We are an orthopaedic clinic that fits finger amputation prostheses to one patient at a time. We need a hand-worn set for people who have lost fingers but can still move the stumps, plus hands on which to show it.

1. Each set holds one left-hand unit replacing the index, middle and ring fingers beyond the first bone, two small units for an index and a middle finger that have lost only the end, and a table-top hand for each kind.
2. We order 40 sets a year, each to the patient's measurements.
3. No batteries or charging. The stump alone must open and close its finger.
4. The large unit fits a wrist 53 mm wide and 39 mm deep, and must close on wrists up to 170 mm round. Its stumps are 18 mm thick and end up to 45 mm past the knuckle. The small units fit fingers 16.8 mm thick.
5. The large unit follows the knuckle from 20 degrees back to 70 degrees bent, and 8 degrees to each side. Its middle joints curl at least 80 degrees and the end joints move with them. The small units bend at least 70 degrees.
6. Three fingers together hold 0.7 kg. One fingertip presses with 10 N.
7. A full fist puts 2 N m into each knuckle, against a stop or a held object. The small units see 1.4 N m. Nothing may break.
8. It is worn daily against skin, with sweat and washing.
9. The patient puts it on and takes it off with the other hand.
10. The complete set weighs no more than 650 g, because our fitters carry several. Each table-top hand stands on a base no larger than 110 mm square.
11. Worn joints can be renewed with hand tools.
12. The price must be low for a prosthesis. The maker is a small prosthetics workshop with no money for moulds or press tools, and one technician assembles each set.

# The design

**What the stump has to do**

1. The hardest case is the full fist, not the 0.7 kg. That payload is 6.9 N, or 2.3 N a finger, while a pinch is 10 N at one tip. The pinch asks 10 N x 28.5 mm = 0.29 N m at the middle joint.

2. I drive each finger with steel links. A cord on a 5 mm radius would need 57 N for the same pinch. It only pulls, so a return spring would work against the patient at every closing. Links push and pull, so straightening the stump opens the finger. There is no motor, cable or spring return.

**A knuckle that cannot sit on the knuckle**

3. The patient's knuckle axis lies inside the hand. The linkage's knuckle, B, has to lie on its back, 22 mm away. If the ring round the stump were fixed to the link, it would drag about 13 mm along the skin between open and fist, and skew on the stump. So the ring hangs from a roller in a slot in the drive link. On the index link the roller travels 29.6 mm, and the slot gives 0.5 mm more at each end. The slot slopes 8, 6 and 5 degrees with the three links, to clear the knuckle in a fist. There each drive link passes at least 10.1 mm from the knuckle's axis, and half an 18 mm stump is 9 mm. On the ring finger this takes a ring worn 30 mm past the knuckle. At 27.5 mm the link would pass at 8.9 mm and press on the skin.

4. The link swings 64 degrees while the stump turns about 105, so the torque at B is higher than at the knuckle. On the ring finger in a fist, 2 N m / 35.8 mm = 56 N at the roller, and 56 N x 58 mm = 3.2 N m at B. Half closed on a held object it reaches 3.3 N m. I design for 3.8 N m.

5. The ring has a 20.8 mm bore and a 2 mm foam liner. An 18 mm stump squeezes the foam to 1.4 mm, which holds the ring in place. A spare pin hole sets the ring 5 mm further out; there the ring finger's ring skews about 4 degrees on its foam when the finger is fully open.

**Curling two joints from one push**

6. A coupler link runs from A, above B, to the short phalanx link at the middle joint C. This crossed four-bar curls that joint about 90 degrees. A second one, made by a short rod and a lever in the fingertip, moves the end joint.

7. Links are quarter-hard stainless 304, which yields at 515 MPa. The drive link's 7 mm leg in 2.5 mm sheet has a section modulus of 20.4 mm³, so 3.8 N m gives 186 MPa. A printed link of the same depth, at 35 MPa, would be 13 mm thick. Fingers sit only 25 mm apart, so print loses. Drive and coupler links are 2.5 mm, the short links 2 mm.

8. Each link turns in a reamed 4.5 mm eye on a 4.47 mm bronze journal. The screw clamps the journal, which is 0.2 mm longer than the sheet is thick. The screw can be fully tight and the joint still runs. The ring's roller turns on a 2 mm pin, the turned-down end of an M3 screw, because a glued pin could not be renewed. The screw's thread holds in the fork's thumb side only, so tightening it cannot pinch the link, and its head stands on the side away from the coupler link.

**Stopping the finger at both ends**

9. In a fist the drive link lies on a steel foot 11.5 mm from B: 3.8 N m / 11.5 mm = 330 N. Opened, it meets a steel ear at 12 mm: 317 N. Foot and ear are bent from one 2.5 mm core, which also carries A and B. The printed lug sheathes it and passes the finger's load on to the disc. Bending in the foot is 330 N x 5.3 mm / 7.3 mm³ = 240 MPa.

10. A nose on the coupler link meets the spacer at C in a fist. It stops the middle joint 36 to 37 degrees short of dead centre, so a push on the nail cannot fold it over.

**Holding on to the hand**

11. A rigid plate on the back of the hand takes the reactions, with felt beneath it. It is solid PETG, about 3 mm thick, printed to the patient's shape. A 22 mm hook-and-loop strap passes through a wire loop, so one hand can draw it tight.

12. Each finger swivels 10 degrees each way on an 18 mm disc. A screw is tightened onto a steel sleeve nut and an acetal bush runs on its stem. A 25 N wave washer sets the friction. A toe of the steel core runs in a slot of the plate and stops the swivel.

**The small units**

13. These have pivots on both sides of the finger and nothing over the joint. The inner faces stand 17.6 mm apart for a 16.8 mm finger. Base ring, frame, tip and two rockers form a crossed four-bar. The stump pulls on a strap round the frame. Blocks on the frame take the stop close to the joint: 1.4 N m / (2 x 6.65 mm) = 105 N each.

14. They are nylon powder prints, since their thin side plates need no supports that way. They turn on bought binding posts.

**Making it at 40 sets a year**

- Links and core: laser cut; running eyes reamed; core bent, then drilled and tapped.
- Journals, sleeves, rollers, sleeve nuts and spacers: turned from bar. Ring pins: M3 screws with their ends turned down.
- Plate, discs, rings and fingertips: filament-printed PETG, with working holes drilled and the rings' forks tapped.
- Table-top hands: filament-printed PLA, hollow from below.
- Felt pad formed; foam, acetal thrust washers and the small units' straps laser cut; wrist straps sewn.
- Bought: M2 and M3 fasteners, steel washers, wire loop.

**Assembly and service**

1. Seat the sleeve nuts in the plate and glue the pad over them.
2. Glue each lever into its fingertip. Join the fingertip, phalanx link and coupler link.
3. Hang the ring and its roller in the drive link, screw in the ring's pin, and add the tip rod.
4. Slide the core into the lug from the front and glue it. Screw on the coupler side, then the drive side, and close the middle and tip pivots.
5. Lay the wave and thrust washers in the plate, lower the finger on, add the acetal bush, and tighten the swivel screw over its washer.
6. Thread the straps. Build each small unit round its frame.

One swivel screw releases a whole finger. Pivot journals and the ring's roller come out with their screws removed.

**Check against the brief**

1. Contents: one left three-finger unit, two small units and two table-top hands: met.
2. 40 sets, made to measure: met. No piece needs a mould or press tool, but the felt pad needs a form of each patient's hand.
3. No batteries, stump opens and closes: met.
4. Fit: the plate is shaped on a 53 x 39 mm wrist, the ring's foam takes an 18 mm stump, and the small frames leave 17.6 mm for a 16.8 mm finger: met. In a fist the drive links pass at least 10.1 mm from the knuckle's axis, and half the stump's 18 mm is 9 mm: met by 1.1 mm. The index coupler link passes at about 9.2 mm, on the little finger's side. Both clearances are to be tested on the hand; if the coupler link touches skin, it needs a higher arch. Stumps may end 49 mm past the knuckle against 45 asked: met. On a 170 mm wrist the strap should overlap itself by about 45 mm; to be tested.
5. Motion: knuckle 27 degrees back to 76 bent against 20 and 70 asked, met. Middle joint about 90 degrees against 80, met. Small units 80 degrees against 70, met. Sideways 10 degrees, met only when neighbouring fingers move along, because the rings lie side by side. Question to the clinic: is that enough, or must one finger move aside alone? The end joint moves with the middle one: met. But it leans back about 24 degrees when fully open and bends only about 22 in a fist.
6. Pinch and payload: a 10 N pinch needs an estimated 1.5 N m at B, or roughly 0.9 N m from the knuckle. Grip to be tested.
7. Full fist: not shown yet. At 3.8 N m I estimate 490 MPa at the drive link's slot ends and up to 570 at the corners of the core's notches, which is above yield. At the 3.2 N m that a full fist puts on the stop, the latter falls to about 485. That is only 6% short of yield, so the core needs thicker sheet or rounder notches, to be worked out; thicker sheet takes room from the printed lug. At the 3.3 N m of a held object the slot ends see about 425. The plate reaches an estimated 28 MPa against 35. These sums are for a single fist; fatigue of link, core and plate must be worked out before release. So must the stress in the small units' nylon pieces at 1.4 N m. Their strap closure also needs a pull test.
8. Sweat and washing: stainless, bronze, plastics and washable felt; to be tested. Foam and webbing also lie on the skin, and the foam's grade is still to be chosen.
9. One-handed fitting: to be tested.
10. Set mass: estimated 500 to 560 g against 650, to be weighed. Bases are 94 and 81 mm square against 110: met.
11. Hand tools: met. Screws hold the pivots and the ring's roller.
12. Price: not costed. Pieces and assembly hours have to be priced first.

Trade-offs I accept:
- The worn three-finger unit is heavy, about 210 g by estimate, because links and lugs are sized for a full fist.
- The large table-top hand has stumps 55 to 66 mm long, beyond the 49 mm the linkage clears. It shows the unit at rest; the unit is taken off to be worked.

Open point, not yet in the model that follows:
- Lug core: it holds up release, as no patient may make a fist in the unit before it is changed.

design.py (build123d, millimetres) builds the pieces and their assembly, and ends with product, the parts list, where each made piece names the folder of its shop programs. Its other words: bodies: what moves as one, the first standing still; joins: how the copies of a body hold; joints: a tree, each at 0 in the pose drawn; flexible: thin and springy; stops: copies that meet at the end of a range; loops: pins that close a linkage; order: each copy with the way it comes from, and how far; show: about six seconds of the product at work; bends: pressed aside as the other moves; yearly: how many are made in a year; spec: the ratings, loads, sizes and flows of such a product; tools: tool points with their payload. Part 1 of 2:

FILE: design.py
"""Body-powered finger prostheses: the three-finger unit and two compact units, each kind on display hand.

Finger pieces are drawn with X along the finger, Y toward its back and Z across it, toward the thumb.
Hands, plate, pad and wrist straps are drawn with X toward the thumb, Y toward the palm and Z up.
"""

import math
from bisect import bisect
from collections import namedtuple
from functools import cache

from build123d import *


# Fasteners and fits
M3, M2 = 3.0, 2.0
SCREW_HOLE = 3.1  # takes an ISO metric screw M3
PLAY, LEAD_IN, ROOM = 0.1, 0.3, 0.3  # clearance of a seat, chamfer, gap between printed faces that move
BUTTON_D, BUTTON_H, BUTTON_KEY = 5.7, 1.65, 2  # ISO 7380 M3
NUT_AF, NUT_H, THIN_NUT_H, LOCK_NUT_H = 5.5, 2.4, 1.5, 4  # ISO 4032, ISO 4035 and ISO 10511 M3
SPANNER_ROOM = 4.6  # radius round a nut

# Steel links. Pivots: A and B on the disc, C, D and E at the middle joint, F and G at the tip
SHEET, LONG_SHEET, EYE, BLEND = 2, 2.5, 7, 2  # the drive and coupler links and the lug's core are of the thicker sheet
PIVOT_A, PIVOT_B = Vector(24.5, 13.5), Vector(14.5, 4.5)
C_TO_D, D_ANGLE = 10, -68
C_TO_E, E_ANGLE = 7.6, -30
C_TO_F, E_TO_G = 14.5, 12.5
F_TO_G, G_ANGLE = 11.5, 108
OPEN, CLOSED = 6, -58  # the drive link against its two stops: the wearer's stump about 28 degrees back, and bent by 77
COUPLER_SHORT = 4.9  # of the drive link's length; it gives the middle joint 90 degrees between the stops, and keeps it 37 degrees short of dead centre
HOOK, HOOK_ANGLE, HOOK_BEND = 20, 44, 8  # the drive link's straight leg, on which both stops bear
DRIVE_BAR, COUPLER_BAR = 5.5, 5.2
CREST_ROOT, CREST_END = Vector(-3, 1.5), Vector(48, 10.5)  # the drive link's back stands high over the ring: from the slot's near end, and from B
NOSE, NOSE_D = 6.5, 3.5  # past D; in a fist it lies on the long spacer, so that a push on the nail cannot fold the middle joint over
ARM, HORN_BAR, ROD_WAIST = 6.5, 5, 3
TANG, TANG_BAR, GLUE_GAP = 12, 4.5, 0.15  # of the tip lever, inside the fingertip

# Each link runs in a reamed eye on a bronze journal, which its screw clamps tight
EYE_BORE, JOURNAL_FIT, JOURNAL_EDGE, END_FLOAT = 4.5, 0.03, 0.1, 0.2
JOURNAL_D, JOURNAL, LONG_JOURNAL = EYE_BORE - JOURNAL_FIT, SHEET + END_FLOAT, LONG_SHEET + END_FLOAT
FLANGE, SLEEVE_D = 0.5, 5.45
SPACER_D, SPACER_BORE = 7.5, 5.5

# Layers across a finger: the face of each link that lies toward the little finger
LUG, CORE_Z, CORE_T = 6, -2, LONG_SHEET
DRIVE_Z = LUG / 2 + ROOM
ROD_Z = DRIVE_Z - FLANGE - SHEET
COUPLER_Z = -DRIVE_Z - LONG_SHEET
PHALANX_Z = COUPLER_Z - FLANGE - SHEET
RING_Z, TIP_Z = DRIVE_Z + LONG_SHEET / 2, COUPLER_Z + SHEET
LONG_SPACER, SHORT_SPACER = DRIVE_Z - PHALANX_Z - SHEET, ROD_Z - TIP_Z
COUPLER_BUSH, KNUCKLE_BUSH = DRIVE_Z + CORE_Z, DRIVE_Z - CORE_Z - CORE_T  # their bodies, from the lug's core to the link

# seat: under the disc's centre; lean: toward the little finger; swing: of the drive link; drive: its length; ring: its place along the link;
# slope: of the ring's slot; nut_side: of the tip screw, 1 toward the thumb; stump: the display stump's end, over the seat, and its radius there
Finger = namedtuple("Finger", "name seat lean swing drive ring slope nut_side stump")
INDEX = Finger("index", (27.5, -22.5, 83.5), 16.5, -9.5, 76.5, 38.5, -8, 1, (84.5, -17.5, 14.5, 7.6))
MIDDLE = Finger("middle", (2.5, -23.5, 85.5), 23.5, -16, 84.5, 42, -6, 1, (87.5, -33.5, 9.5, 7.4))
THIRD = Finger("third", (-21.5, -23.2, 79.5), 24.5, -28.5, 85.5, 48, -5, -1, (72.5, -42, 2, 8))
FINGERS = (INDEX, MIDDLE, THIRD)
FINGER_YAW, HAND_PITCH = 4, 10  # the seats lie along the back of the hand, which leans back from the wrist
KNUCKLE = Vector(24, -15.5, RING_Z)  # the wearer's, over the seat; tips and links clear stumps that end 49 from it

# Swivel disc. Its printed lug sheathes a steel core, which carries A, B and both stops
DISC_D, DISC_T, DISC_EDGE, DISH_D, DISH_DEPTH, DISH_FLARE = 18, 6.5, 1, 11.4, 2.8, 0.9
LUG_EYE, LUG_CHIN, LUG_BLEND = 9, 19.5, 3
LUG_BACK, LUG_SLOPE = 7, (-3, 12)  # the lug's back runs beside the hook's leg of a straight finger: off its middle, and from and to along it
CORE_TANG, CORE_WAIST, CORE_SLOPE = (4.2, 8.5, 2.8), Vector(25, 7), 35  # the tang: from, to and height, inside the disc
FOOT_FROM, FOOT_TO, FOOT_Z, FOOT_BEND = 8, 15, 7.6, CORE_T  # the core's foot, along the hook's leg, which lies on it in a fist, and its end across the finger
EAR_FROM, EAR_TO, EAR_FACE, EAR_RELIEF = 7, 14, 4.5, 150  # the core's ear, which stops that leg when the finger is straight: from and to along it, its face off the leg's middle, and its notch's heading
HOOK_LAND = 4  # on the hook's back; it meets the ear, which stands off for a socket on the nut of A
TOE_FROM, TOE_TO, TOE = 9.3, 12.8, 2.6  # it runs in a slot of the plate, whose ends stop the swivel
SWIVEL = 10

# The swivel's screw is tightened on a steel sleeve nut, and a wave washer sets the friction
STEM_D, STEM_AF, STEM_FLANGE, SEAT_FLOOR = 5, 9, 1, 2.3
BUSH_D, BUSH_BORE, BUSH_FLANGE_D, BUSH_FLANGE_T = 6.9, STEM_D + PLAY, 10.6, 0.8
WASHER_D, WASHER_BORE, WASHER_T = 9, 3.2, 0.8  # ISO 7093 M3
WAVE_D, WAVE_BORE, WAVE_T, WAVE_H, WAVE_FREE = 14, 8.2, 0.15, 0.6, 1.08
THRUST_T, THRUST_SUNK, THRUST_FLOAT, THRUST_END, THRUST_W = 0.8, 0.5, 0.2, 18, 12
DISC_BORE, DISH_FLOOR = BUSH_D + PLAY, DISC_T - DISH_DEPTH
BUSH_LENGTH = DISH_FLOOR + THRUST_T - THRUST_FLOAT
STEM = SEAT_FLOOR + THRUST_T + DISH_FLOOR + BUSH_FLANGE_T

# Stump ring. It hangs from a roller in the drive link's slot, and its foam liner keeps it on its place on the stump while the link swings
RING_BORE, RING_WIDTH, RING_WALL, RING_FLARE = 20.8, 9, (1.6, 2.6), 0.4  # the wall: at the sides, and at back and palm
LINER_W = 5  # foam, squeezed by a third on a stump of 18
RING_PIN, SPARE_HOLE = Vector(1.5, 21), -5  # from the bore's centre; the spare hole sets the ring further from the wearer's web
RING_DIP, RING_RISE = 26, 27  # its tilt: down from the slot until the fork's floor meets the link, and up from its place as worn to the coupler link
FORK, FORK_LENGTH, FORK_TOP, FORK_HEEL, FORK_BLEND, FORK_EDGE, FORK_ROUND = 10, 12, 3.5, 4, 9, 3, 1.6
PIN_D, PIN_HOLE, PIN_THREAD = 2, 2.05, 3.5  # the turned-down end of a button screw M3x10, whose thread holds in the fork's side toward the thumb
SLOT_Y, SLOT_WEB = 8.5, 2.6  # the roller as worn, above the line BC; its slot slopes with the link, and so clears the wearer's knuckle in a fist
SLOT_SPARE = 0.5  # at each end of the roller's travel; the slot runs on past the crest, to follow the stump's whole bend
SLOT_WIDTH, ROLLER_PLAY = 3.7, 0.25  # the roller runs on the slot's edges as the laser leaves them
ROLLER_D = SLOT_WIDTH - ROLLER_PLAY

# Fingertips. Rows: x, half width, back, pad; nail: from, to, width; grip: the first groove and their number
Tip = namedtuple("Tip", "rows nail grip")
TIP = Tip(((-3.5, 8.9, 7.9, -6.2), (2, 9.1, 7.9, -7.1), (8, 9, 7.2, -7.1), (14, 8.6, 5.9, -5.9), (19, 7.5, 4.2, -4),
           (22.5, 5.6, 2.4, -2.3), (24.4, 3, 1, -1), (25, 1.1, 0.3, -0.3)), (9.5, 23, 12), (9, 5))
COMPACT_TIP = Tip(((4, 10, 3.2, -8.2), (9, 9.4, 3.6, -9), (14, 7.9, 3.2, -8.4), (18, 5.8, 2.2, -6.2), (20.8, 3.3, 1.1, -3.1), (22, 1, 0.3, -0.6)), (11, 20, 9), (10, 4))
NAIL_DEPTH, GRIP_PITCH, GRIP_WIDTH, GRIP_DEPTH, GRIP_SIDE = 0.6, 2.4, 1, 0.5, -2.6
NUT_SLOT = NUT_AF + PLAY  # holds an ISO 10511 M3 nut by its flats, and takes an ISO 4762 M3 head
TIP_RELIEF, TIP_RAKE = Vector(-0.8, 0, -1.2), 8  # room for the rod and its screw
NOSE_RELIEF = -0.5  # and for the coupler link's nose

# Back plate, pad and straps. Rows: z, x0, x1, y0, y1, fullness, hollow of the palm, height of the tendons
WRIST = (-26.5, 26.5, -20, 19, 2.2, 0, 0)
BACK_ROWS = [
    (15, *WRIST), (45, -26.5, 26.5, -19, 19, 2.2, 0, 0), (64, -37, 33, -17.5, 19, 2.7, 0, 0),
    (82, -47, 42, -16.2, 16, 3.4, 0, 0), (99, -52, 46, -18.8, 13, 3.6, 0, 0), (112, -53, 46, -21, 11, 3.6, 0, 0),
]
SHELL_ROWS = [
    (15, *WRIST), (27, *WRIST[:6], 0.4), (45, -26.5, 26.5, -19, 19, 2.4, 0, 1.4), (64, -35, 33, -18.3, 19, 3.4, 0, 1.4),
    (82, -43, 42, -18.8, 16, 4.4, 0, 0), (99, -49, 46, -19.4, 13, 4.4, 0, 0), (112, -51, 46, -21, 11, 4.2, 0, 0),
]
PLATE_T, PLATE_RIM, PLATE_ROUND = 3, 12.5, 1
PAD_T, PAD_WORN = 2, 1.8  # one felt pad lines the plate, squeezed by a tenth
PAD_SLANT, PAD_PITCH, PAD_TRIM = 5.5, 4.5, (-19, 49, 19, 18, 101.5)  # it runs out past the plate's front edge, which the grip presses down
CUFF_Z, CUFF_H, CUFF_HALF, CUFF_FLARE = 19.5, 28, 21.5, 27
PLATE_EDGE = [
    (-29.5, 56), (-33, 68), (-36.5, 82), (-35, 91), (-29.5, 98), (-21, 100.8), (-10, 102), (0, 103.2), (17, 104.5), (30, 105.5),
    (38, 104.5), (41.5, 97), (40.5, 84), (37.5, 72), (33, 62), (29, 54),
]
BORDER, BORDER_STEP = [(-24.5, 48), (-26.5, 58), (-28, 67), (-29, 76), (-28, 85)], 0.8  # a sunk border runs along the little finger's side
SEAT_D, SEAT_RIM = DISC_D + 1, 1.5
WING_AT, WING_TURN = (24.2, -15.7), 46  # the middle of a strap slot, and the wing's slope
STRAP_W, STRAP_T, STRAP_SLOT, WING_BAR = 22, 1.5, 2.4, 4.4
STRAP_CORNERS, STRAP_BENDS = ((28.2, 8), (13.5, 19.8)), (4, 14, 24, 4)  # round the palm side of the wrist
SEWN_FROM, SEWN_TO, LAP_FROM = -5, 0.5, -26  # the strap's doubled end, and the x from which its tail lies on it
LOOP_WIRE, LOOP_PITCH, TAB = 2.5, 7, 7.5  # the strap is cinched through a wire loop, which a short tab holds this far from the wing's bar
STRAP_LAP = STRAP_T + 0.04  # between the middles of two layers

BASE, BASE_CORNER, BASE_LIP, BASE_STEP, BASE_H, BASE_EDGE = 94, 17, 6, 2, 17, 7
HAND_WALL, BASE_RIM, HOLLOW_TOP, SMALL_HOLLOW_TOP = 4, 8, 40, 115  # both are hollow from below
HAND_YAW, BASE_YAW = 43, -43
PALM_ROWS = [
    (12, *WRIST), (20, *WRIST), (36, -25.3, 25.8, -19.2, 18.6, 2.2, 0, 0), (50, -25, 25.5, -18.4, 18, 2.2, 0.5, 0),
    (67, -32, 27, -16.9, 17, 2.3, 2.5, 0), (84, -41, 32, -16, 14, 2.5, 4.5, 0), (99, -49, 34.5, -18.6, 9, 2.8, 3, 0),
    (109, -48, 35, -19.5, 7, 2.8, 1, 0), (117, -38, 33, -16.5, 7, 2.6, 0, 0), (126, -24, 30, -10, 8, 2.4, 0, 0),
]
KNUCKLE_TOP, KNUCKLE_DOME, FLESH, WEB = 123, 10, 9, 3.5
LITTLE_NAIL, LITTLE_NAIL_AT, LITTLE_NAIL_LEAN = (8, 6), (-82.5, 135.5), 42
# Digits: x, y, z, half width, half depth
THUMB = [
    (5, 3, 50, 12, 10), (18, 4, 71, 14.5, 13.5), (35, 2.5, 94, 12.5, 11.5), (49.5, -1, 113, 8.4, 8.4), (55.5, -2.5, 126, 6.8, 6.8),
    (58, -3, 136, 7, 6.6), (66, -5, 147, 2.6, 2.6),
]
LITTLE = [
    (-10, 3, 52, 9, 9), (-25, 3.5, 71, 11.5, 11.5), (-37.5, 0, 93, 11, 11), (-52, -2.5, 109.5, 8, 8),
    (-66, -2, 119, 6, 6), (-76.5, -0.5, 128, 6, 6), (-86.5, 2, 140, 4.8, 4.5),
]
STUMP_ROOT, STUMP_GIRTHS = Vector(-18, -3, -3), ((7, 6), (10, 7.5), (9.2, 8.8), (8.9, 8.9), (8.3, 8.3))  # from inside the palm to beyond the ring

SMALL, SMALL_AT, SMALL_YAW = 0.86, (148, -6.5, 0), 182
SMALL_PALM_ROWS = [
    (12, -27, 28.5, -19, 19, 2.2, 0, 0), (40, -25, 26.5, -18, 18, 2.2, 0, 0), (55, -25.5, 26.5, -16, 19, 2.2, 1, 0),
    (70, -32.5, 29, -13, 22, 2.3, 3, 0), (88, -41, 36, -10, 22, 2.5, 5, 0), (106, -47, 39, -10, 20, 2.6, 3, 0),
    (119, -46, 30, -11, 20, 2.6, 1, 0), (134, -39, 21.5, -13, 21, 2.6, 0, 0), (150, -22, 21, -14, 19, 2.5, 0, 0),
]
SMALL_PALM_TOP, SMALL_PALM_DOME = 144.5, 10
SMALL_THUMB = [
    (3, 1, 44, 11, 9), (18, 8.5, 74, 16, 14.5), (34, 8, 98, 15.5, 13), (48, 5, 118, 10, 9.5), (55, 4, 130, 7.6, 7.6),
    (58.5, 4, 140, 7.6, 7), (68, 4, 151, 2.8, 2.8),
]
SMALL_LITTLE = [
    (-11, 5, 54, 9, 9), (-23, 8, 73, 12, 12), (-35, 9, 97, 11.5, 11), (-47, 10, 116, 8.6, 8.6),
    (-61, 12, 127.5, 6.2, 6.2), (-70.5, 16, 135, 6.2, 6.2), (-80.5, 21, 145.5, 5.2, 5),
]
SMALL_THIRD = [(-24, 6, 108, 9, 9), (-35.5, 8, 126, 9.5, 9.5), (-44, 14, 142, 7.8, 8.4), (-50.5, 25, 156.5, 7.5, 7.5), (-52, 40, 168.5, 7, 6.6)]

# Compact unit. Pivots: the stump's joint at the origin, the tip's joint at the frame's end, the rocker's P on the base ring and Q on the tip
# pitch: toward the palm; twist: of the unit on its stump
Compact = namedtuple("Compact", "name at lean pitch twist bend")
COMPACTS = (Compact("compact index", (5, -3, 145), -3, -1, 25, 22), Compact("compact middle", (-23, 16, 145.5), 12, 22, -43, 22))
COMPACT_FINGER, COMPACT_CLOSED = 16.8, 80  # the wearer's finger, which passes band, frame and strap alike, and its bend at the stop
FRAME_LENGTH, CRANK, P_ANGLE, Q_ANGLE, TIP_REST = 26.5, 8, 55, -50, -12  # the tip rests a little bent, as a finger does
SIDE_T, SMALL_EYE, JOINT_EYE, FRAME_BAR, ROCKER_BAR, ROCKER_BOW = 2, 7, 8.4, 7, 4.4, (3.2, -0.8)
FRAME_Z = COMPACT_FINGER / 2 + 0.4
CHEEK_Z = FRAME_Z + SIDE_T + ROOM
ROCKER_Z = CHEEK_Z + SIDE_T + ROOM
STOP_END, STOP_TOP = 8.8, 2.5  # a block on each side of the frame swings between two faces of the base ring's cheek, close to the strap's pull
BAND_BORE, BAND_WALL, BAND_FROM, BAND_TO, TAB_TO = 19.6, 1.7, -17.5, -8.5, -20.5
CREASE_AT, CREASE_R = (-4.5, -11), 8.5  # the band is hollowed round the fold of the palm's skin, where only its foam stands out
CHEEK_LOW, CHEEK_HIGH, CHEEK_ROUND, CHEEK_WEB = -6.5, 10, 8, -5
BRIDGE_FROM, BRIDGE_TO, BRIDGE_Y, BRIDGE_WALL, BRIDGE_R, BRIDGE_GUSSET = 9, 17, 9.2, 2.1, 9, 1.5  # over the stump's back
SLING_FROM, SLING_T, SLING_R = 7.2, 1, 6.5  # the hook-and-loop strap that the stump pulls on; it begins just clear of that fold
SLING_STEP = (-8.7, -6)  # along each side it narrows to the bridge's width
SHOULDER, SHOULDER_END, SHOULDER_Y = 7, 13, (-3, 2.5)  # from the tip to its cheeks
# Binding posts with wafer head screws; the cheeks and rockers run on their barrels in drilled eyes
Post = namedtuple("Post", "thread barrel flats head key")
POST, JOINT_POST = Post(M2, 3, 4, 4.5, 1.3), Post(M3, 4, 5.5, 5.5, 2)
POST_LENGTH, POST_HEAD, POST_PLAY, WAFER_H, WAFER_LENGTH = 4, 0.6, 0.05, 0.6, 4
SHORT_STUMP, SHORT_ROOT = 20, -36
SHIM_T, SHIM_ARC, SHIM_GLUE = 2, 350, 0.05  # foam, squeezed by a third, which fits the band to the finger
BAND_SHIM = BAND_TO - BAND_FROM - 2

PLAN = Plane(origin=(0, 0, 0), x_dir=(1, 0, 0), z_dir=(0, 1, 0))  # looks down on a finger's back; its y is -Z
ACROSS = Plane(origin=(0, 0, 0), x_dir=(0, 1, 0), z_dir=(1, 0, 0))  # looks along a finger; its x is Y, its y is Z
UPRIGHT = Plane(origin=(0, 0, 0), x_dir=(0, 0, 1), z_dir=(1, 0, 0)).location
HAND, SMALL_HAND = Rot(0, 0, HAND_YAW), Pos(SMALL_AT) * Rot(0, 0, SMALL_YAW)
ORIGIN, FLIP, PAD_PLACE = Vector(), Rot(180, 0, 0), Rot(0, -PAD_SLANT, 0) * Rot(-PAD_PITCH, 0, 0)


# Linkage geometry


def polar(length, angle):
    return Vector(length, 0).rotate(Axis.Z, angle)


def heading(v):
    return math.degrees(math.atan2(v.Y, v.X))


def meet(p, from_p, q, from_q, side):
    """The pivot that lies at these distances from p and q, left (1) or right (-1) of the line between them."""
    span = (q - p).length
    return p + polar(from_p, heading(q - p) + side * math.degrees(math.acos((from_p**2 + span**2 - from_q**2) / (2 * from_p * span))))


def laid(at, angle):
    return Pos(at) * Rot(0, 0, angle)


POINT_D, POINT_F, POINT_G = polar(C_TO_D, D_ANGLE), Vector(C_TO_F, 0), polar(F_TO_G, G_ANGLE)


def point_c(finger):
    return Vector(finger.drive, 0)


def point_e(finger):
    return point_c(finger) + polar(C_TO_E, E_ANGLE)


def point_r(finger):
    """The roller on the drive link, as the ring is worn."""
    return Vector(finger.ring + RING_PIN.X, SLOT_Y)


def ring_travel(finger, swing):
    """The roller's run along its slot and the ring's tilt, once the stump has turned about the wearer's knuckle and brought the drive link to this angle."""
    knuckle, slot = Vector(KNUCKLE.X, KNUCKLE.Y) - PIVOT_B, polar(1, finger.slope)
    held, arm = (point_r(finger) - knuckle.rotate(Axis.Z, -angle) for angle in (finger.swing, swing))
    run = math.sqrt(held.length**2 - arm.cross(slot).length ** 2) - arm.dot(slot)
    return run, heading(arm + run * slot) - heading(held)


def slot_runs(finger):
    return [ring_travel(finger, OPEN)[0] - SLOT_SPARE, ring_travel(finger, CLOSED)[0] + SLOT_SPARE]


def slot_ends(finger):
    return [point_r(finger) + polar(run, finger.slope) for run in slot_runs(finger)]


def coupler_length(finger):
    return finger.drive - COUPLER_SHORT


def seat_place(finger):
    return Pos(finger.seat) * Rot(0, 0, FINGER_YAW) * Rot(0, -finger.lean, 0) * UPRIGHT * Rot(0, 0, HAND_PITCH)


def seat_plane(finger):
    """The floor under the disc's thrust washer in the back plate."""
    return Plane(seat_place(finger) * PLAN.location).offset(-THRUST_T)


Pose = namedtuple("Pose", "disc drive coupler phalanx rod tip ring")


def finger_pose(finger, swing):
    """Each link's place over the disc's seat, with the drive link at this angle."""
    c = PIVOT_B + polar(finger.drive, swing)
    d = meet(PIVOT_A, coupler_length(finger), c, C_TO_D, -1)
    e = c + polar(C_TO_E, swing + E_ANGLE)
    f = c + polar(C_TO_F, heading(d - c) - D_ANGLE)
    g = meet(e, E_TO_G, f, F_TO_G, 1)
    drive = laid(PIVOT_B, swing)
    ring = drive * Pos(point_r(finger) - RING_PIN) * Pos(0, 0, RING_Z)
    return Pose(Pos(), drive, laid(PIVOT_A, heading(d - PIVOT_A)), laid(c, heading(f - c)), laid(e, heading(g - e)), laid(f, heading(g - f) - G_ANGLE), ring)


def worn(finger):
    return Pose(*(HAND * seat_place(finger) * place for place in finger_pose(finger, finger.swing)))


POINT_J, POINT_P, POINT_Q = Vector(FRAME_LENGTH, 0), polar(CRANK, P_ANGLE), polar(CRANK, Q_ANGLE)
ROCKER_LENGTH = (POINT_J + polar(CRANK, Q_ANGLE + TIP_REST) - POINT_P).length
CompactPose = namedtuple("CompactPose", "base frame rocker tip")


def compact_place(unit):
    return Pos(unit.at) * Rot(0, -unit.lean, 0) * Rot(-unit.pitch, 0, 0) * Rot(0, 0, unit.twist) * UPRIGHT


def compact_pose(bend):
    joint = polar(FRAME_LENGTH, -bend)
    q = meet(POINT_P, ROCKER_LENGTH, joint, CRANK, -1)
    return CompactPose(Pos(), Rot(0, 0, -bend), laid(POINT_P, heading(q - POINT_P)), laid(joint, heading(q - joint) - Q_ANGLE))


def compact_worn(unit):
    return CompactPose(*(SMALL_HAND * compact_place(unit) * place for place in compact_pose(unit.bend)))


# Outlines and lofts


def bent_line(points, radii):
    with BuildLine() as line:
        FilletPolyline(*points, radius=radii) if radii else Polyline(*points)
    return line.wire()


def strip(line, width):
    """A band of even width with round ends along a line."""
    edges = line.edges()
    with BuildSketch() as band:
        if len(edges) == 1:
            with Locations(line @ 0.5):
                SlotCenterToCenter(line.length, width, rotation=heading(line % 0))
        else:
            face = Face(line.offset_2d(width / 2))
            add(face if face.normal_at().Z > 0 else -face)
    return band.sketch


def bar(points, width, radii=()):
    return strip(bent_line(points, radii), width)


def rounds(places, d):
    with BuildSketch() as circles:
        with Locations(*places):
            Circle(d / 2)
    return circles.sketch


def link_outline(bars, eyes, eye=EYE, blend=BLEND):
    """Bars and round eyes as one face; growing it and shrinking it again blends its inside corners."""
    with BuildSketch() as outline:
        add([*bars, rounds(eyes, eye)])
        offset(amount=blend)
        offset(amount=-blend)
    return outline.sketch


def eased(rows, at):
    """The row at this station, on curves that pass through the given rows and never overshoot them."""
    k = min(max(bisect([row[0] for row in rows], at) - 1, 0), len(rows) - 2)
    rates = [[(v - u) / (b[0] - a[0]) for u, v in zip(a, b)] for a, b in zip(rows, rows[1:])]
    slopes = [rates[0], *([2 * p * q / (p + q) if p * q > 0 else 0 for p, q in zip(a, b)] for a, b in zip(rates, rates[1:])), rates[-1]]
    h = rows[k + 1][0] - rows[k][0]
    t = (at - rows[k][0]) / h
    return [(1 + 2 * t) * (1 - t) ** 2 * a + t * (1 - t) ** 2 * h * p + t * t * (3 - 2 * t) * b + t * t * (t - 1) * h * q for a, b, p, q in zip(rows[k], rows[k + 1], slopes[k], slopes[k + 1])]


def closed_spline(points):
    return Wire([Edge.make_spline(points, periodic=True, parameters=list(range(len(points) + 1)))])


def hand_section(row, grow=0.0, count=40):
    """A full oval, hollowed on the palm side and ridged by the tendons on the back."""
    z, x0, x1, y0, y1, fullness, cup, tendons = row
    points = []
    for k in range(count):
        c, s = -math.sin(2 * math.pi * k / count), math.cos(2 * math.pi * k / count)
        r = (abs(c) ** fullness + abs(s) ** fullness) ** (-1 / fullness)
        u, v = c * r, s * r
        relief = cup * math.exp(-((u / 0.45) ** 2)) if v > 0 else tendons * v * v * (1 + math.cos(13 * u)) / 2
        points.append(((x0 + x1) / 2 + ((x1 - x0) / 2 + grow) * u, (y0 + y1) / 2 + ((y1 - y0) / 2 + grow) * v - relief, z))
    return closed_spline(points)


def hand_loft(rows, top, grow=0.0, dome=0.0):
    """Wrist and palm from the first row to the top, rounded off there by the dome's radius."""
    foot, steps = rows[0][0], round((top - dome - rows[0][0]) / 5)
    sections = [hand_section(eased(rows, foot + (top - dome - foot) * k / steps), grow) for k in range(steps + 1)]
    for turn in map(math.radians, (22, 42, 60, 76) if dome else ()):
        sections.append(hand_section(eased(rows, top - dome * (1 - math.sin(turn))), grow - dome * (1 - math.cos(turn))))
    return Solid.make_loft(sections)


def digit(rows):
    """A finger lofted along its rows, with a round end."""
    run = [0]
    for a, b in zip(rows, rows[1:]):
        run.append(run[-1] + math.dist(a[:3], b[:3]))
    rows, dome = [(s, *row) for s, row in zip(run, rows)], rows[-1][3]
    steps = round((run[-1] - dome) / 4)
    stations = [((run[-1] - dome) * k / steps, 1) for k in range(steps + 1)]
    stations += [(run[-1] - dome * (1 - math.sin(turn)), math.cos(turn)) for turn in map(math.radians, (22, 42, 58, 72, 84))]
    sections = []
    for s, full in stations:
        _, x, y, z, wide, deep = eased(rows, s)
        way = Vector(eased(rows, min(s + 6, run[-1]))[1:4]) - Vector(eased(rows, max(s - 6, 0))[1:4])
        plane = Plane((x, y, z), x_dir=Vector(0, 1, 0).cross(way), z_dir=way)
        sections.append(closed_spline([plane.from_local_coords((wide * full * math.sin(k * math.pi / 6), deep * full * math.cos(k * math.pi / 6))) for k in range(12)]))
    return Solid.make_loft(sections)


def webbing(line, width, thickness):
    """A strap along a line that lies in the XY plane."""
    with BuildPart() as strap:
        with BuildSketch(Plane(line @ 0, x_dir=(0, 0, 1), z_dir=line % 0)):
            Rectangle(width, thickness)
        sweep(path=line)
    return strap.part


# Steel links


@cache
def drive_outline(finger):
    c, e, (near, far) = point_c(finger), point_e(finger), slot_ends(finger)
    hook = bar([(0, 0), polar(HOOK, HOOK_ANGLE), near], EYE, [HOOK_BEND])
    land = bar([Vector(along, EAR_FACE - EYE / 2).rotate(Axis.Z, HOOK_ANGLE) for along in (EAR_TO - HOOK_LAND, EAR_TO)], EYE)
    crest = bar([near + CREST_ROOT, CREST_END], EYE)
    # the shank's back runs flush out of the web over the slot
    shank = bar([far + (0, SLOT_WIDTH / 2 + SLOT_WEB - DRIVE_BAR / 2), c], DRIVE_BAR)
    # a second bar keeps the link deep toward C, where the long sleeve bends it sideways
    return link_outline([hook, land, ring_slot(finger, SLOT_WEB), crest, shank, bar([far, (2 * c + e) / 3], DRIVE_BAR), bar([c, e], EYE)], [c], blend=2 * BLEND)


def coupler_outline(finger):
    end, closed = Vector(coupler_length(finger), 0), finger_pose(finger, CLOSED)
    spacer = (closed.coupler.inverse() * closed.phalanx).position
    arch = bar([(0, 0), (12, 1.4), (30, 2.3), end + (-22, 5.4), end + (-6, 0.5), end], COUPLER_BAR, [90, 120, 45, 12])
    nose = bar([end, meet(end, NOSE, spacer, (SPACER_D + NOSE_D) / 2, -1)], NOSE_D)
    return link_outline([arch, nose], [ORIGIN, end], blend=3 * BLEND)


def phalanx_outline():
    return link_outline([bar([(0, 0), POINT_D], EYE), bar([POINT_D, (10.5, -6.5), POINT_F], ARM, [10])], [POINT_F], blend=3)


def rod_outline():
    return link_outline([bar([(0, 0), (E_TO_G / 2, -1.2), (E_TO_G, 0)], ROD_WAIST, [8])], [(0, 0), (E_TO_G, 0)], blend=1.5)


def lever_outline():
    tang = bar([(0, 0), (TANG, 0)], TANG_BAR)
    return link_outline([tang, bar([(0, 0), (-6.3, 4), POINT_G], HORN_BAR, [5])], [(0, 0), POINT_G], blend=1.5)


def ring_slot(finger, web=0.0):
    return bar(slot_ends(finger), SLOT_WIDTH + 2 * web)


def flat_link(outline, eyes=(), holes=(), tapped=(), slot=None, sheet=SHEET):
    """Eyes run on a journal; a journal is clamped against each of the other holes."""
    with BuildPart() as link:
        with BuildSketch():
            add(outline)
            if slot:
                add(slot, mode=Mode.SUBTRACT)
        extrude(amount=sheet)
        for places, d in ((eyes, EYE_BORE), (holes, SCREW_HOLE), (tapped, M3)):
            for place in places:
                with Locations(place):
                    Hole(d / 2)
    return link.part


def make_drive_link(finger):
    return flat_link(drive_outline(finger), [ORIGIN], tapped=[point_c(finger), point_e(finger)], slot=ring_slot(finger), sheet=LONG_SHEET)


def make_coupler_link(finger):
    return flat_link(coupler_outline(finger), [ORIGIN, (coupler_length(finger), 0)], sheet=LONG_SHEET)


def make_phalanx_link():
    return flat_link(phalanx_outline(), [ORIGIN, POINT_F], [POINT_D])


def make_tip_rod():
    return flat_link(rod_outline(), [ORIGIN, (E_TO_G, 0)])


def make_tip_lever():
    return flat_link(lever_outline(), holes=[ORIGIN, POINT_G])


def leg_place(swing):
    """On B, with x along the hook's leg."""
    return laid(PIVOT_B, swing + HOOK_ANGLE)


def on_leg(swing, along, off):
    return (leg_place(swing) * Pos(along, off)).position


FOOT_ROOT, EAR_ROOT = FOOT_BEND - EYE / 2, EAR_FACE - FOOT_BEND  # off the leg's middle, where the bends begin


def core_back():
    """From the eye of A down to the end of the tang."""
    rear, step, high = CORE_TANG
    return [PIVOT_A + polar(EYE / 2, CORE_SLOPE + 90), (step + BLEND, DISC_T), (step, high), (rear, high)]


@cache
def core_outline():
    """The flat of the lug's core, without its foot and ear; a notch relieves each bend."""
    ahead = [on_leg(CLOSED, FOOT_TO, off) for off in (FOOT_ROOT, FOOT_ROOT + BLEND)]
    ear, (top, *back) = [on_leg(OPEN, along, EAR_ROOT) for along in (EAR_TO, EAR_FROM)], core_back()
    with BuildSketch() as core:
        Polygon((CORE_TANG[0], 0), (TOE_FROM, 0), (TOE_FROM, -TOE), (TOE_TO, -TOE), (TOE_TO, 0), (LUG_CHIN + 1, 0), on_leg(CLOSED, FOOT_FROM, FOOT_ROOT), *ahead, CORE_WAIST,
                PIVOT_A + polar(EYE / 2, -CORE_SLOPE), top, *ear, *back, align=None)
        add(rounds([PIVOT_A, PIVOT_B], EYE))
        add(bar([on_leg(CLOSED, FOOT_FROM - CORE_T / 2, off) for off in (FOOT_ROOT, -EYE)], CORE_T), mode=Mode.SUBTRACT)
        add(bar([ear[1] + polar(run, OPEN + HOOK_ANGLE + EAR_RELIEF) for run in (CORE_T / 2, EYE)], CORE_T), mode=Mode.SUBTRACT)
    return core.sketch


def make_lug_core():
    with BuildPart() as core:
        with BuildSketch(Plane.XY.offset(CORE_Z)):
            add(core_outline())
        extrude(amount=CORE_T)
        for swing, start, end, face in ((CLOSED, FOOT_FROM, FOOT_TO, EYE / 2), (OPEN, EAR_TO, EAR_FROM, EAR_FACE)):
            run = polar(end - start, swing + HOOK_ANGLE)
            with BuildSketch(Plane(on_leg(swing, start, 0), x_dir=run.rotate(Axis.Z, 90), z_dir=run)):
                for grown, mode in ((CORE_T, Mode.ADD), (0, Mode.SUBTRACT)):
                    with Locations((-face - grown, CORE_Z + CORE_T - grown)):
                        RectangleRounded(DISC_D, DISC_D, FOOT_BEND + grown, align=Align.MIN, mode=mode)
                with Locations((FOOT_BEND - face, FOOT_Z)):
                    Rectangle(DISC_D, DISC_D, align=Align.MAX, mode=Mode.INTERSECT)
            extrude(amount=run.length)
        for pivot_at, d in ((PIVOT_A, M3), (PIVOT_B, SCREW_HOLE)):
            with Locations(pivot_at):
                Hole(d / 2)
    return core.part


# Turned and cut pieces


def make_journal_bush(body_d, body, journal=JOURNAL):
    """The body stands on the piece that the screw draws it against; the link runs on the journal, under the screw's head."""
    with BuildPart() as bush:
        Cylinder(body_d / 2, body, align=(Align.CENTER, Align.CENTER, Align.MIN))
        with BuildSketch(Plane.XY.offset(body)):
            Circle(JOURNAL_D / 2)
        extrude(amount=journal)
        rims = bush.edges().filter_by(GeomType.CIRCLE).sort_by(Axis.Z)
        chamfer([rims[0], rims[-1]], JOURNAL_EDGE)
        Hole(SCREW_HOLE / 2)
    return bush.part


def make_spacer(outside, bore, length, edge=LEAD_IN):
    with BuildPart() as spacer:
        with BuildSketch():
            Circle(outside / 2)
            Circle(bore / 2, mode=Mode.SUBTRACT)
        extrude(amount=length)
        chamfer(spacer.edges().filter_by(GeomType.CIRCLE).group_by(SortBy.RADIUS)[-1], edge)
    return spacer.part


def make_ring_roller():
    return make_spacer(ROLLER_D, PIN_HOLE, LONG_SHEET, JOURNAL_EDGE)


def make_swivel_bush():
    with BuildPart() as bush:
        Cylinder(BUSH_D / 2, BUSH_LENGTH, align=(Align.CENTER, Align.CENTER, Align.MIN))
        with BuildSketch(Plane.XY.offset(BUSH_LENGTH)):
            Circle(BUSH_FLANGE_D / 2)
        extrude(amount=BUSH_FLANGE_T)
        rims = bush.edges().filter_by(GeomType.CIRCLE).sort_by(Axis.Z)
        chamfer([rims[0], rims[-1]], JOURNAL_EDGE)
        Hole(BUSH_BORE / 2)
    return bush.part


def make_swivel_nut():
    """Its hexagon lies in a pocket under the plate; the screw's washer seats on the end of its stem."""
    with BuildPart() as nut:
        with BuildSketch():
            RegularPolygon(STEM_AF / 2, 6, major_radius=False)
        extrude(amount=-STEM_FLANGE)
        Cylinder(STEM_D / 2, STEM, align=(Align.CENTER, Align.CENTER, Align.MIN))
        chamfer(nut.edges().sort_by(Axis.Z)[-1], JOURNAL_EDGE)
        Hole(M3 / 2)
    return nut.part


def toe_slot(gap=0.0):
    """Seen from the finger's back: what the core's toe sweeps."""
    near, far = TOE_FROM - 2 * ROOM - gap, TOE_TO + 3 * ROOM + gap
    sides = [[Vector(x, y).rotate(Axis.Z, angle) for x in (near, far)] for y, angle in ((-CORE_Z - CORE_T - gap, -SWIVEL), (gap - CORE_Z, SWIVEL))]
    with BuildSketch() as slot:
        Polygon(*sides[0], *sides[1][::-1], align=None)
    return slot.sketch


def thrust_outline(gap=0.0):
    """Its tongue carries the disc's lug, which the grip presses down, and clocks the washer in its recess."""
    with BuildSketch() as outline:
        Circle(DISC_D / 2 + gap)
        RectangleRounded(THRUST_END + gap, THRUST_W + 2 * gap, BLEND, align=(Align.MIN, Align.CENTER))
    return outline.sketch


def make_thrust_washer():
    with BuildPart() as washer:
        with BuildSketch():
            add(thrust_outline())
            Circle(DISC_BORE / 2 + PLAY, mode=Mode.SUBTRACT)
            add(toe_slot(2 * PLAY), mode=Mode.SUBTRACT)
        extrude(amount=THRUST_T)
    return washer.part


def make_foam_strip(bore, width):
    with BuildPart() as shim:
        with BuildSketch(Plane.XZ):
            with Locations((bore / 2 - SHIM_GLUE, 0)):
                Rectangle(SHIM_T, width, align=(Align.MAX, Align.MIN))
        revolve(revolution_arc=SHIM_ARC)
    return shim.part


def make_ring_liner():
    return make_foam_strip(RING_BORE, LINER_W)


# Printed pieces of a finger


def make_swivel_disc():
    core_face, leg = CORE_Z + CORE_T, Plane(leg_place(OPEN))
    with BuildSketch() as lug:
        slope = [on_leg(OPEN, along, LUG_BACK) for along in LUG_SLOPE]
        Polygon((DISH_D / 2, 0), (LUG_CHIN, 0), PIVOT_A + polar(LUG_EYE / 2, -CORE_SLOPE), PIVOT_A + (0, LUG_EYE / 2), (slope[1].X, PIVOT_A.Y + LUG_EYE / 2), slope[0], (DISH_D / 2, DISC_T - 1), align=None)
        fillet(vertices().group_by(Axis.Y)[-1].sort_by(Axis.X)[0], LUG_EYE)
        add(rounds([PIVOT_A], LUG_EYE))
    with BuildPart() as disc:
        with BuildSketch(PLAN):
            Circle(DISC_D / 2)
            Rectangle(PIVOT_B.X, LUG, align=(Align.MIN, Align.CENTER))
            fillet(vertices().filter_by(lambda corner: 0 < corner.X < DISC_D / 2 and abs(corner.Y) > 1), LUG_BLEND)
        extrude(amount=DISC_T)
        fillet(disc.faces().sort_by(Axis.Y)[-1].edges().filter_by(GeomType.CIRCLE), DISC_EDGE)
        extrude(Pos(0, 0, -LUG / 2) * lug.sketch, amount=LUG, dir=(0, 0, 1))
        # the core goes in from the front
        with BuildSketch(Plane.XY.offset(CORE_Z - PLAY)):
            far, top = PIVOT_A.X + LUG_EYE, PIVOT_A.Y + EYE / 2
            Polygon((CORE_TANG[0], -1), (far, -1), (far, top), (PIVOT_A.X - 1, top), *core_back(), align=None)
            add(rounds([PIVOT_B], EYE))
            offset(amount=PLAY, kind=Kind.INTERSECTION)
        extrude(amount=CORE_T + 2 * PLAY, mode=Mode.SUBTRACT)
        # the way of its ear, bevelled under the bend
        with BuildSketch(Plane(on_leg(OPEN, EAR_FROM - PLAY, 0), x_dir=leg.y_dir, z_dir=leg.x_dir)):
            heel = Vector(EAR_ROOT + BLEND + PLAY, CORE_Z - PLAY)
            Polygon((-BLEND, heel.Y), heel, heel + Vector(LUG, LUG), (-BLEND, heel.Y + LUG), align=None)
        extrude(amount=DISC_D, mode=Mode.SUBTRACT)
        # on the thumb's side, room for the nut of A and the bush of B; on the other, for the bush of A and the nut of B
        with BuildSketch(Plane.XY.offset(CORE_Z - PLAY)):
            with Locations(PIVOT_A - (SPANNER_ROOM, SPANNER_ROOM)):
                RectangleRounded(DISC_D, DISC_D, SPANNER_ROOM, align=Align.MIN)
        extrude(amount=LUG, mode=Mode.SUBTRACT)
        with BuildSketch(Plane.XY.offset(core_face)):
            add(rounds([PIVOT_B], EYE + 2 * PLAY))
        extrude(amount=LUG, mode=Mode.SUBTRACT)
        # a lead-in for the bush of B
        with Locations(at(PIVOT_B, LUG / 2)):
            Cone(EYE / 2, EYE / 2 + ROOM, 2 * LEAD_IN, align=(Align.CENTER, Align.CENTER, Align.MAX), mode=Mode.SUBTRACT)
        with BuildSketch(Plane.XY.offset(CORE_Z)):
            add(rounds([PIVOT_A], EYE + 2 * PLAY))
            with Locations(PIVOT_B):
                RegularPolygon(NUT_SLOT / 2, 6, major_radius=False)
        extrude(amount=-LUG, mode=Mode.SUBTRACT)
        with Locations(PLAN.offset(DISC_T)):
            CounterBoreHole(DISC_BORE / 2, DISH_D / 2, DISH_DEPTH)
            CounterSinkHole(DISH_D / 2, DISH_D / 2 + DISH_FLARE, DISH_DEPTH, 90)
    return disc.part


def ring_holes():
    return [RING_PIN + (x, 0) for x in (0, SPARE_HOLE)]


def make_stump_ring():
    bore = RING_BORE / 2
    crown = bore + RING_WALL[1]
    top, front, gap, tilt = RING_PIN.Y + FORK_TOP, RING_WIDTH / 2, (LONG_SHEET + ROOM) / 2, math.radians(RING_DIP)
    floor = RING_PIN.Y - (SLOT_WIDTH / 2 + SLOT_WEB + (front + RING_PIN.X) * math.sin(tilt)) / math.cos(tilt)
    # the fork is longer than the ring is wide
    with BuildPart() as fork:
        with BuildSketch():
            Polygon((front, crown), (front, top), (front - FORK_LENGTH, top), (front - FORK_LENGTH, RING_PIN.Y - FORK_HEEL), (-front, crown), align=None)
            fillet(vertices().group_by(Axis.Y)[-1], FORK_EDGE)
        extrude(amount=FORK / 2, both=True)
        fillet(fork.edges().filter_by(Axis.Z, reverse=True).filter_by(lambda edge: edge.center().Y > crown + PLAY), FORK_ROUND)
    with BuildPart() as ring:
        with BuildSketch(ACROSS):
            Ellipse(crown, bore + RING_WALL[0])
            Rectangle(RING_PIN.Y - 1, FORK - 2, align=(Align.MIN, Align.CENTER))
            fillet(vertices().filter_by(lambda v: bore / 2 < v.X < crown and abs(v.Y) > 1), FORK_BLEND)
        extrude(amount=front, both=True)
        # the bore flares on both sides of the liner
        with BuildSketch():
            Polygon((-front, 0), (front, 0), (front, bore + RING_FLARE), (LINER_W / 2, bore), (-LINER_W / 2, bore), (-front, bore + RING_FLARE), align=None)
        revolve(axis=Axis.X, mode=Mode.SUBTRACT)
        add(fork.part)
        # the link's way has a lead-in; the rear end of its floor stops the ring's dip
        with BuildSketch(ACROSS):
            side = [(floor, gap), (top - 2 * LEAD_IN, gap), (top + 2 * LEAD_IN, gap + 4 * LEAD_IN)]
            Polygon(*[(y, -z) for y, z in side], *side[::-1], align=None)
        extrude(amount=FORK_LENGTH, both=True, mode=Mode.SUBTRACT)
        with Locations((-front, 0)):
            Box(FORK_LENGTH, top, 2 * gap, align=(Align.MAX, Align.MIN, Align.CENTER), mode=Mode.SUBTRACT)
        with Locations(*ring_holes()):
            Hole(PIN_HOLE / 2)
            # tapped on the thumb's side only, so that the screw cannot pinch the link
            Cylinder(M3 / 2, FORK, align=(Align.CENTER, Align.CENTER, Align.MIN), mode=Mode.SUBTRACT)
    return ring.part

@cache
def tip_body(rows, count=13):
    """Back and pad meet in a crease along each side."""
    sections, (base, *_), (end, *_) = [], rows[0], rows[-1]
    for step in range(count + 1):
        x, half, back, pad = eased(rows, base + (end - base) * math.sin(1.45 * step / count) / math.sin(1.45))
        turns = [k * math.pi / 8 for k in range(9)]
        sections.append(Wire([Edge.make_spline([(x, high * math.sin(t), half * math.cos(t) * (1 + 0.1 * math.sin(t) ** 2) * (1 - 0.1 * math.sin(t))) for t in turns], parameters=list(range(9))) for high in (back, pad)]))
    return Solid.make_loft(sections)


def tip_skin(shape):
    """A fingertip with its nail and the grip grooves of its pad."""
    body, (root, edge, width), (first, count) = tip_body(shape.rows), shape.nail, shape.grip
    with BuildPart() as nail:
        with BuildSketch(PLAN):
            with Locations(((root + edge) / 2, 0)):
                RectangleRounded(edge - root, width, 0.4 * width)
        extrude(amount=width)
        add(Pos(0, -NAIL_DEPTH) * body, mode=Mode.SUBTRACT)
    with BuildPart() as grip:
        with Locations(*[(first + k * GRIP_PITCH, GRIP_SIDE) for k in range(count)]):
            Box(GRIP_WIDTH, width, width, align=(Align.CENTER, Align.MAX, Align.CENTER))
        add(Pos(0, GRIP_DEPTH) * body, mode=Mode.SUBTRACT)
    with BuildPart() as tip:
        add(body)
        add([nail.part, grip.part], mode=Mode.SUBTRACT)
    return tip.part


def make_fingertip():
    base, half = TIP.rows[0][0], TIP.rows[1][1]
    with BuildPart() as tip:
        add(tip_skin(TIP))
        # pocket for the lever
        with BuildSketch(Plane.XY.offset(GLUE_GAP)):
            add(bar([(base, 0), (TANG, 0)], TANG_BAR + 2 * GLUE_GAP))
            Polygon((base - 1, -EYE / 2 - GLUE_GAP), (EYE / 2 + 1, -EYE / 2 - GLUE_GAP), (EYE / 2 + 1, EYE / 2 + GLUE_GAP), (base - 1, EYE + 2), align=None)
        extrude(amount=-SHEET - 2 * GLUE_GAP, mode=Mode.SUBTRACT)
        # notch in which the phalanx link and its screw swing
        with BuildSketch(Plane.XY.offset(-SHEET)):
            with Locations((SPANNER_ROOM, SPANNER_ROOM)):
                RectangleRounded(2 * half, 2 * half, SPANNER_ROOM, align=Align.MAX)
        extrude(amount=-half, mode=Mode.SUBTRACT)
        with Locations(laid(TIP_RELIEF - (0, 0, TIP_Z), TIP_RAKE)):
            Box(half, 3 * half, half, align=(Align.MAX, Align.CENTER, Align.MIN), mode=Mode.SUBTRACT)
        with Locations((NOSE_RELIEF, 0, LONG_SHEET - SHEET + ROOM)):
            Box(half, half, half, align=Align.MAX, mode=Mode.SUBTRACT)
        with Locations(POINT_G):
            Cylinder(SPANNER_ROOM, 3 * half, mode=Mode.SUBTRACT)
        # the nut's slot goes down to the lever, so that the screw clamps metal only
        with BuildSketch():
            RegularPolygon(NUT_SLOT / 2, 6, major_radius=False)
            Rectangle(half, NUT_SLOT, align=(Align.MAX, Align.CENTER))
        extrude(amount=half + 1, mode=Mode.SUBTRACT)
    return tip.part


# Back plate, pad and straps


@cache
def back_loft(grow):
    return hand_loft(BACK_ROWS, BACK_ROWS[-1][0], grow)


def plate_outline():
    """Seen from the back of the hand, without the wings."""
    cuff_top = CUFF_Z + CUFF_H - 1
    with BuildSketch() as outline:
        with BuildLine():
            Polyline((-CUFF_FLARE, cuff_top), (-CUFF_HALF, cuff_top), (-CUFF_HALF, CUFF_Z), (CUFF_HALF, CUFF_Z), (CUFF_HALF, cuff_top), (CUFF_FLARE, cuff_top))
            Spline((-CUFF_FLARE, cuff_top), *PLATE_EDGE, (CUFF_FLARE, cuff_top))
        make_face()
    return outline.sketch


def wing_place(side):
    """At the middle of a strap slot: x runs on round the wrist, y points out of it on the little finger's side (-1)."""
    return laid((side * WING_AT[0], WING_AT[1]), 90 - side * (90 - WING_TURN))


BAR_AT = Vector((STRAP_SLOT + WING_BAR) / 2, 0)


def seat_pads():
    with BuildPart() as pads:
        for finger in FINGERS:
            with BuildSketch(seat_plane(finger).offset(THRUST_SUNK)):
                Circle(DISC_D / 2 - DISC_EDGE)
                RectangleRounded(THRUST_END + SEAT_RIM, THRUST_W + 2 * SEAT_RIM, BLEND + SEAT_RIM, align=(Align.MIN, Align.CENTER))
            extrude(amount=-2 * PLATE_T)
        with BuildSketch(Plane.XZ):
            add(plate_outline())
            offset(amount=-ROOM)
        extrude(amount=BASE / 2, mode=Mode.INTERSECT)
        add(back_loft(PAD_T + PLATE_T / 2), mode=Mode.SUBTRACT)
    return pads.part


def sunk_border():
    with BuildPart() as border:
        with BuildSketch(Plane.XZ):
            with BuildLine():
                Spline(*BORDER)
                Polyline(BORDER[-1], (BORDER[-1][0], SHELL_ROWS[-2][0] + 2), (-BASE / 2, SHELL_ROWS[-2][0] + 2), (-BASE / 2, BORDER[0][1]), BORDER[0])
            make_face()
        extrude(amount=BASE / 2)
        add(hand_loft(SHELL_ROWS, SHELL_ROWS[-1][0], PAD_T + PLATE_T - BORDER_STEP), mode=Mode.SUBTRACT)
    return border.part


def make_back_plate():
    with BuildPart() as plate:
        add(hand_loft(SHELL_ROWS, SHELL_ROWS[-1][0], PAD_T + PLATE_T))
        with BuildSketch(Plane.XZ.offset(PLATE_RIM)):
            add(plate_outline())
        extrude(amount=BASE / 2, mode=Mode.INTERSECT)
        add(back_loft(PAD_WORN), mode=Mode.SUBTRACT)
        fillet(plate.faces().sort_by(SortBy.AREA)[-2:].edges(), PLATE_ROUND)
        add(sunk_border(), mode=Mode.SUBTRACT)
        add(seat_pads())
        # each seat has a pocket for the disc, recesses for both washers, the toe's slot, room for the core's foot, and the sleeve nut's hexagon under it
        for finger in FINGERS:
            seat = seat_plane(finger)
            with BuildSketch(seat.offset(THRUST_SUNK)):
                Circle(SEAT_D / 2)
                Rectangle(2 * THRUST_END, SEAT_D - 1, align=(Align.MIN, Align.CENTER))
            extrude(amount=DISC_T, mode=Mode.SUBTRACT)
            with BuildSketch(seat):
                add(thrust_outline(2 * PLAY))
            extrude(amount=THRUST_T, mode=Mode.SUBTRACT)
            for outline, depth in ((rounds([ORIGIN], DISC_D + 4 * PLAY), THRUST_FLOAT), (rounds([ORIGIN], WAVE_D + 4 * PLAY), WAVE_H), (toe_slot(), TOE - THRUST_T + ROOM)):
                with BuildSketch(seat):
                    add(outline)
                extrude(amount=-depth, mode=Mode.SUBTRACT)
            with BuildSketch(seat.offset(THRUST_SUNK)):
                with Locations((THRUST_END + PLAY, -(CORE_Z + FOOT_Z) / 2)):
                    RectangleRounded(THRUST_END, SEAT_D + 1, BLEND, align=(Align.MIN, Align.CENTER))
            extrude(amount=-2 * DISC_T, mode=Mode.SUBTRACT)
            with BuildSketch(seat.offset(-SEAT_FLOOR)):
                RegularPolygon(STEM_AF / 2 + PLAY, 6, major_radius=False)
            extrude(amount=-2 * DISC_T, mode=Mode.SUBTRACT)
            with Locations(seat):
                Hole(BUSH_BORE / 2, DISC_T)
        # wings with a slot and a round bar for the straps
        for side in (-1, 1):
            wing = Plane(wing_place(side))
            with BuildSketch(wing.offset(CUFF_Z)):
                add(bar([(-STRAP_SLOT / 2 - PLATE_T, 0), BAR_AT], PLATE_T) + rounds([BAR_AT], WING_BAR))
            extrude(amount=CUFF_H)
            with BuildSketch(wing.offset(CUFF_Z + (CUFF_H - STRAP_W - 1) / 2)):
                with Locations(BAR_AT):
                    Circle(WING_BAR / 2 + STRAP_SLOT)
                    Circle(WING_BAR / 2, mode=Mode.SUBTRACT)
            extrude(amount=STRAP_W + 1, mode=Mode.SUBTRACT)
    return plate.part


def make_plate_pad():
    """It is trimmed square to the knuckles' line, and its sides run out skived."""
    x0, x1, depth, z0, z1 = PAD_TRIM
    with BuildPart() as pad:
        add(PAD_PLACE.inverse() * back_loft(PAD_WORN))
        with Locations((x0, -depth, z0)):
            Box(x1 - x0, BASE / 2, z1 - z0, align=(Align.MIN, Align.MAX, Align.MIN), mode=Mode.INTERSECT)
        add(PAD_PLACE.inverse() * back_loft(0), mode=Mode.SUBTRACT)
    return pad.part


WING_TURN_R = (WING_BAR + STRAP_T) / 2 + PLAY  # of the webbing's middle, round a wing's bar
LOOP_TURN_R = WING_TURN_R - STRAP_LAP / 2  # and round a bar of the loop
LOOP_SLACK = LOOP_TURN_R - (LOOP_WIRE + STRAP_T) / 2 - 0.02


def on_wing(side, along, off):
    """From a wing's bar: on round the wrist, and out of it."""
    return (wing_place(side) * Pos(BAR_AT + (along, -side * off))).position


def loop_bars():
    """The middles of the tab's turn and of the strap's turn round the wire loop."""
    first, x = on_wing(-1, TAB, -STRAP_LAP / 2), -STRAP_CORNERS[0][0] - LOOP_TURN_R
    return first, Vector(x, first.Y + math.sqrt((LOOP_PITCH - 2 * LOOP_SLACK) ** 2 - (x - first.X) ** 2))


def strap_line():
    """From its sewn end round the thumb side's bar, over the palm side of the wrist, through the loop, and back onto itself."""
    (side_x, side_y), (palm_x, palm_y), (elbow, shoulder, heel, fold) = *STRAP_CORNERS, STRAP_BENDS
    slope, turn, loop = math.atan2(palm_y - side_y, side_x - palm_x), WING_TURN_R, loop_bars()[1]
    start, out_x, back_x = on_wing(1, 0, -turn), side_x + STRAP_LAP, side_x + 2 * LOOP_TURN_R
    palm = Vector(palm_x + STRAP_LAP * math.tan(slope / 2), palm_y + STRAP_LAP)
    corner_y = [palm.Y - (x - palm.X) * math.tan(slope) for x in (-LAP_FROM, out_x)]
    with BuildLine() as line:
        FilletPolyline((out_x, SEWN_TO), (out_x, SEWN_FROM), on_wing(1, turn + 1, turn), on_wing(1, 0, turn), radius=[3, 3])
        ThreePointArc(on_wing(1, 0, turn), on_wing(1, -turn, 0), start)
        FilletPolyline(start, (side_x, start.Y + (side_x - start.X) * math.tan(math.radians(WING_TURN))), (side_x, side_y), (palm_x, palm_y), (-palm_x, palm_y),
                       (-side_x, side_y), (-side_x, loop.Y), radius=[elbow, shoulder, heel, heel, shoulder])
        ThreePointArc((-side_x, loop.Y), loop - (0, LOOP_TURN_R), (-back_x, loop.Y))
        FilletPolyline((-back_x, loop.Y), (-back_x, loop.Y + STRAP_T + ROOM), (LAP_FROM, corner_y[0]), (-palm.X, palm.Y), palm, (out_x, corner_y[1]), (out_x, SEWN_TO + ROOM),
                       radius=[fold, *(r + STRAP_LAP for r in (shoulder, heel, heel, shoulder))])
    return line.wire()


def tab_line():
    """Round the loop and the little finger side's bar, and onto its own end, where it is sewn."""
    turn, under = WING_TURN_R, WING_TURN_R - STRAP_LAP
    with BuildLine() as line:
        Line(on_wing(-1, WING_BAR / 2 + ROOM, under), on_wing(-1, TAB, under))
        ThreePointArc(on_wing(-1, TAB, under), on_wing(-1, TAB + LOOP_TURN_R, -STRAP_LAP / 2), on_wing(-1, TAB, -turn))
        Line(on_wing(-1, TAB, -turn), on_wing(-1, 0, -turn))
        ThreePointArc(on_wing(-1, 0, -turn), on_wing(-1, -turn, 0), on_wing(-1, 0, turn))
        Line(on_wing(-1, 0, turn), on_wing(-1, TAB, turn))
    return line.wire()


def make_inner_wrist_strap():
    return webbing(strap_line(), STRAP_W, STRAP_T)


def make_outer_wrist_strap():
    return webbing(tab_line(), STRAP_W, STRAP_T)


def make_strap_loop():
    with BuildPart() as loop:
        with BuildSketch(mode=Mode.PRIVATE) as middle:
            RectangleRounded(LOOP_PITCH, STRAP_W + 2 * LOOP_WIRE, LOOP_WIRE * 0.7)
        with BuildSketch(Plane.XZ):
            with Locations((LOOP_PITCH / 2, 0)):
                Circle(LOOP_WIRE / 2)
        sweep(path=middle.wire())
    return loop.part


# Compact unit: the frame lies next to the finger, the cheeks of base ring and tip outside it, the rockers outside those


def both_sides(sketch, z, thickness=SIDE_T):
    with BuildPart() as pair:
        for start in (z, -z - thickness):
            with BuildSketch(Plane.XY.offset(start)):
                add(sketch)
            extrude(amount=thickness)
    return pair.part


def post_seats(point, z, post=POST):
    """A hole for a binding post in each side plate, and a hexagon that sinks its head in the inner face and keeps it from turning."""
    with BuildPart() as seats:
        with BuildSketch():
            with Locations(point):
                RegularPolygon((post.flats + PLAY) / 2, 6, major_radius=False)
        extrude(amount=z + POST_HEAD, both=True)
        with Locations(point):
            Cylinder(post.barrel / 2, 2 * (z + SIDE_T))
    return seats.part


def make_base_ring():
    outside, wide, low = BAND_BORE / 2 + BAND_WALL, CHEEK_Z + SIDE_T, -FRAME_BAR / 2
    root, horn = (Vector(x, low).rotate(Axis.Z, -COMPACT_CLOSED) for x in (0, STOP_END))
    with BuildSketch() as cheek:
        Polygon((BAND_TO - 2, CHEEK_LOW), horn - (SIDE_T + 1, 0), horn, root, ORIGIN, (0, STOP_TOP), (POINT_P.X + SMALL_EYE / 2, STOP_TOP), POINT_P + (SMALL_EYE / 2, 0),
                POINT_P, (POINT_P.X, CHEEK_HIGH), (-3, CHEEK_HIGH), (BAND_TO - 2, -CHEEK_LOW), align=None)
        fillet([vertices().group_by(Axis.Y)[end].sort_by(Axis.X)[0] for end in (0, -1)], CHEEK_ROUND)
        add([rounds([ORIGIN], JOINT_EYE), rounds([POINT_P], SMALL_EYE)])
    with BuildPart() as ring:
        with BuildSketch(ACROSS.offset(TAB_TO)):
            Circle(outside)
        extrude(amount=BAND_TO - TAB_TO)
        with BuildSketch():
            with Locations((TAB_TO - 1, outside), (TAB_TO - 1, -outside)):
                Ellipse(BAND_FROM - TAB_TO + 1, outside - 1)
        extrude(amount=outside, both=True, mode=Mode.SUBTRACT)
        # the cheeks flare out of the band, and thin where the frame lies inside them
        for x, y, z in ((BAND_FROM + 1, -CHEEK_LOW / 2, outside - 1), (BAND_TO - 2, -CHEEK_LOW, wide)):
            with BuildSketch(ACROSS.offset(x)):
                Rectangle(2 * y, 2 * z)
        loft()
        add(both_sides(cheek.sketch, FRAME_Z, wide - FRAME_Z))
        with BuildSketch(ACROSS.offset(TAB_TO)):
            Circle(BAND_BORE / 2)
        extrude(amount=BAND_TO - TAB_TO, mode=Mode.SUBTRACT)
        with BuildSketch():
            with Locations((CHEEK_WEB, 0)):
                Rectangle(FRAME_LENGTH, FRAME_LENGTH, align=(Align.MIN, Align.CENTER))
            add(rounds([CREASE_AT], 2 * CREASE_R))
        extrude(amount=CHEEK_Z, both=True, mode=Mode.SUBTRACT)
        add(post_seats(POINT_P, CHEEK_Z), mode=Mode.SUBTRACT)
        Hole((JOINT_POST.barrel + POST_PLAY) / 2)
    return ring.part
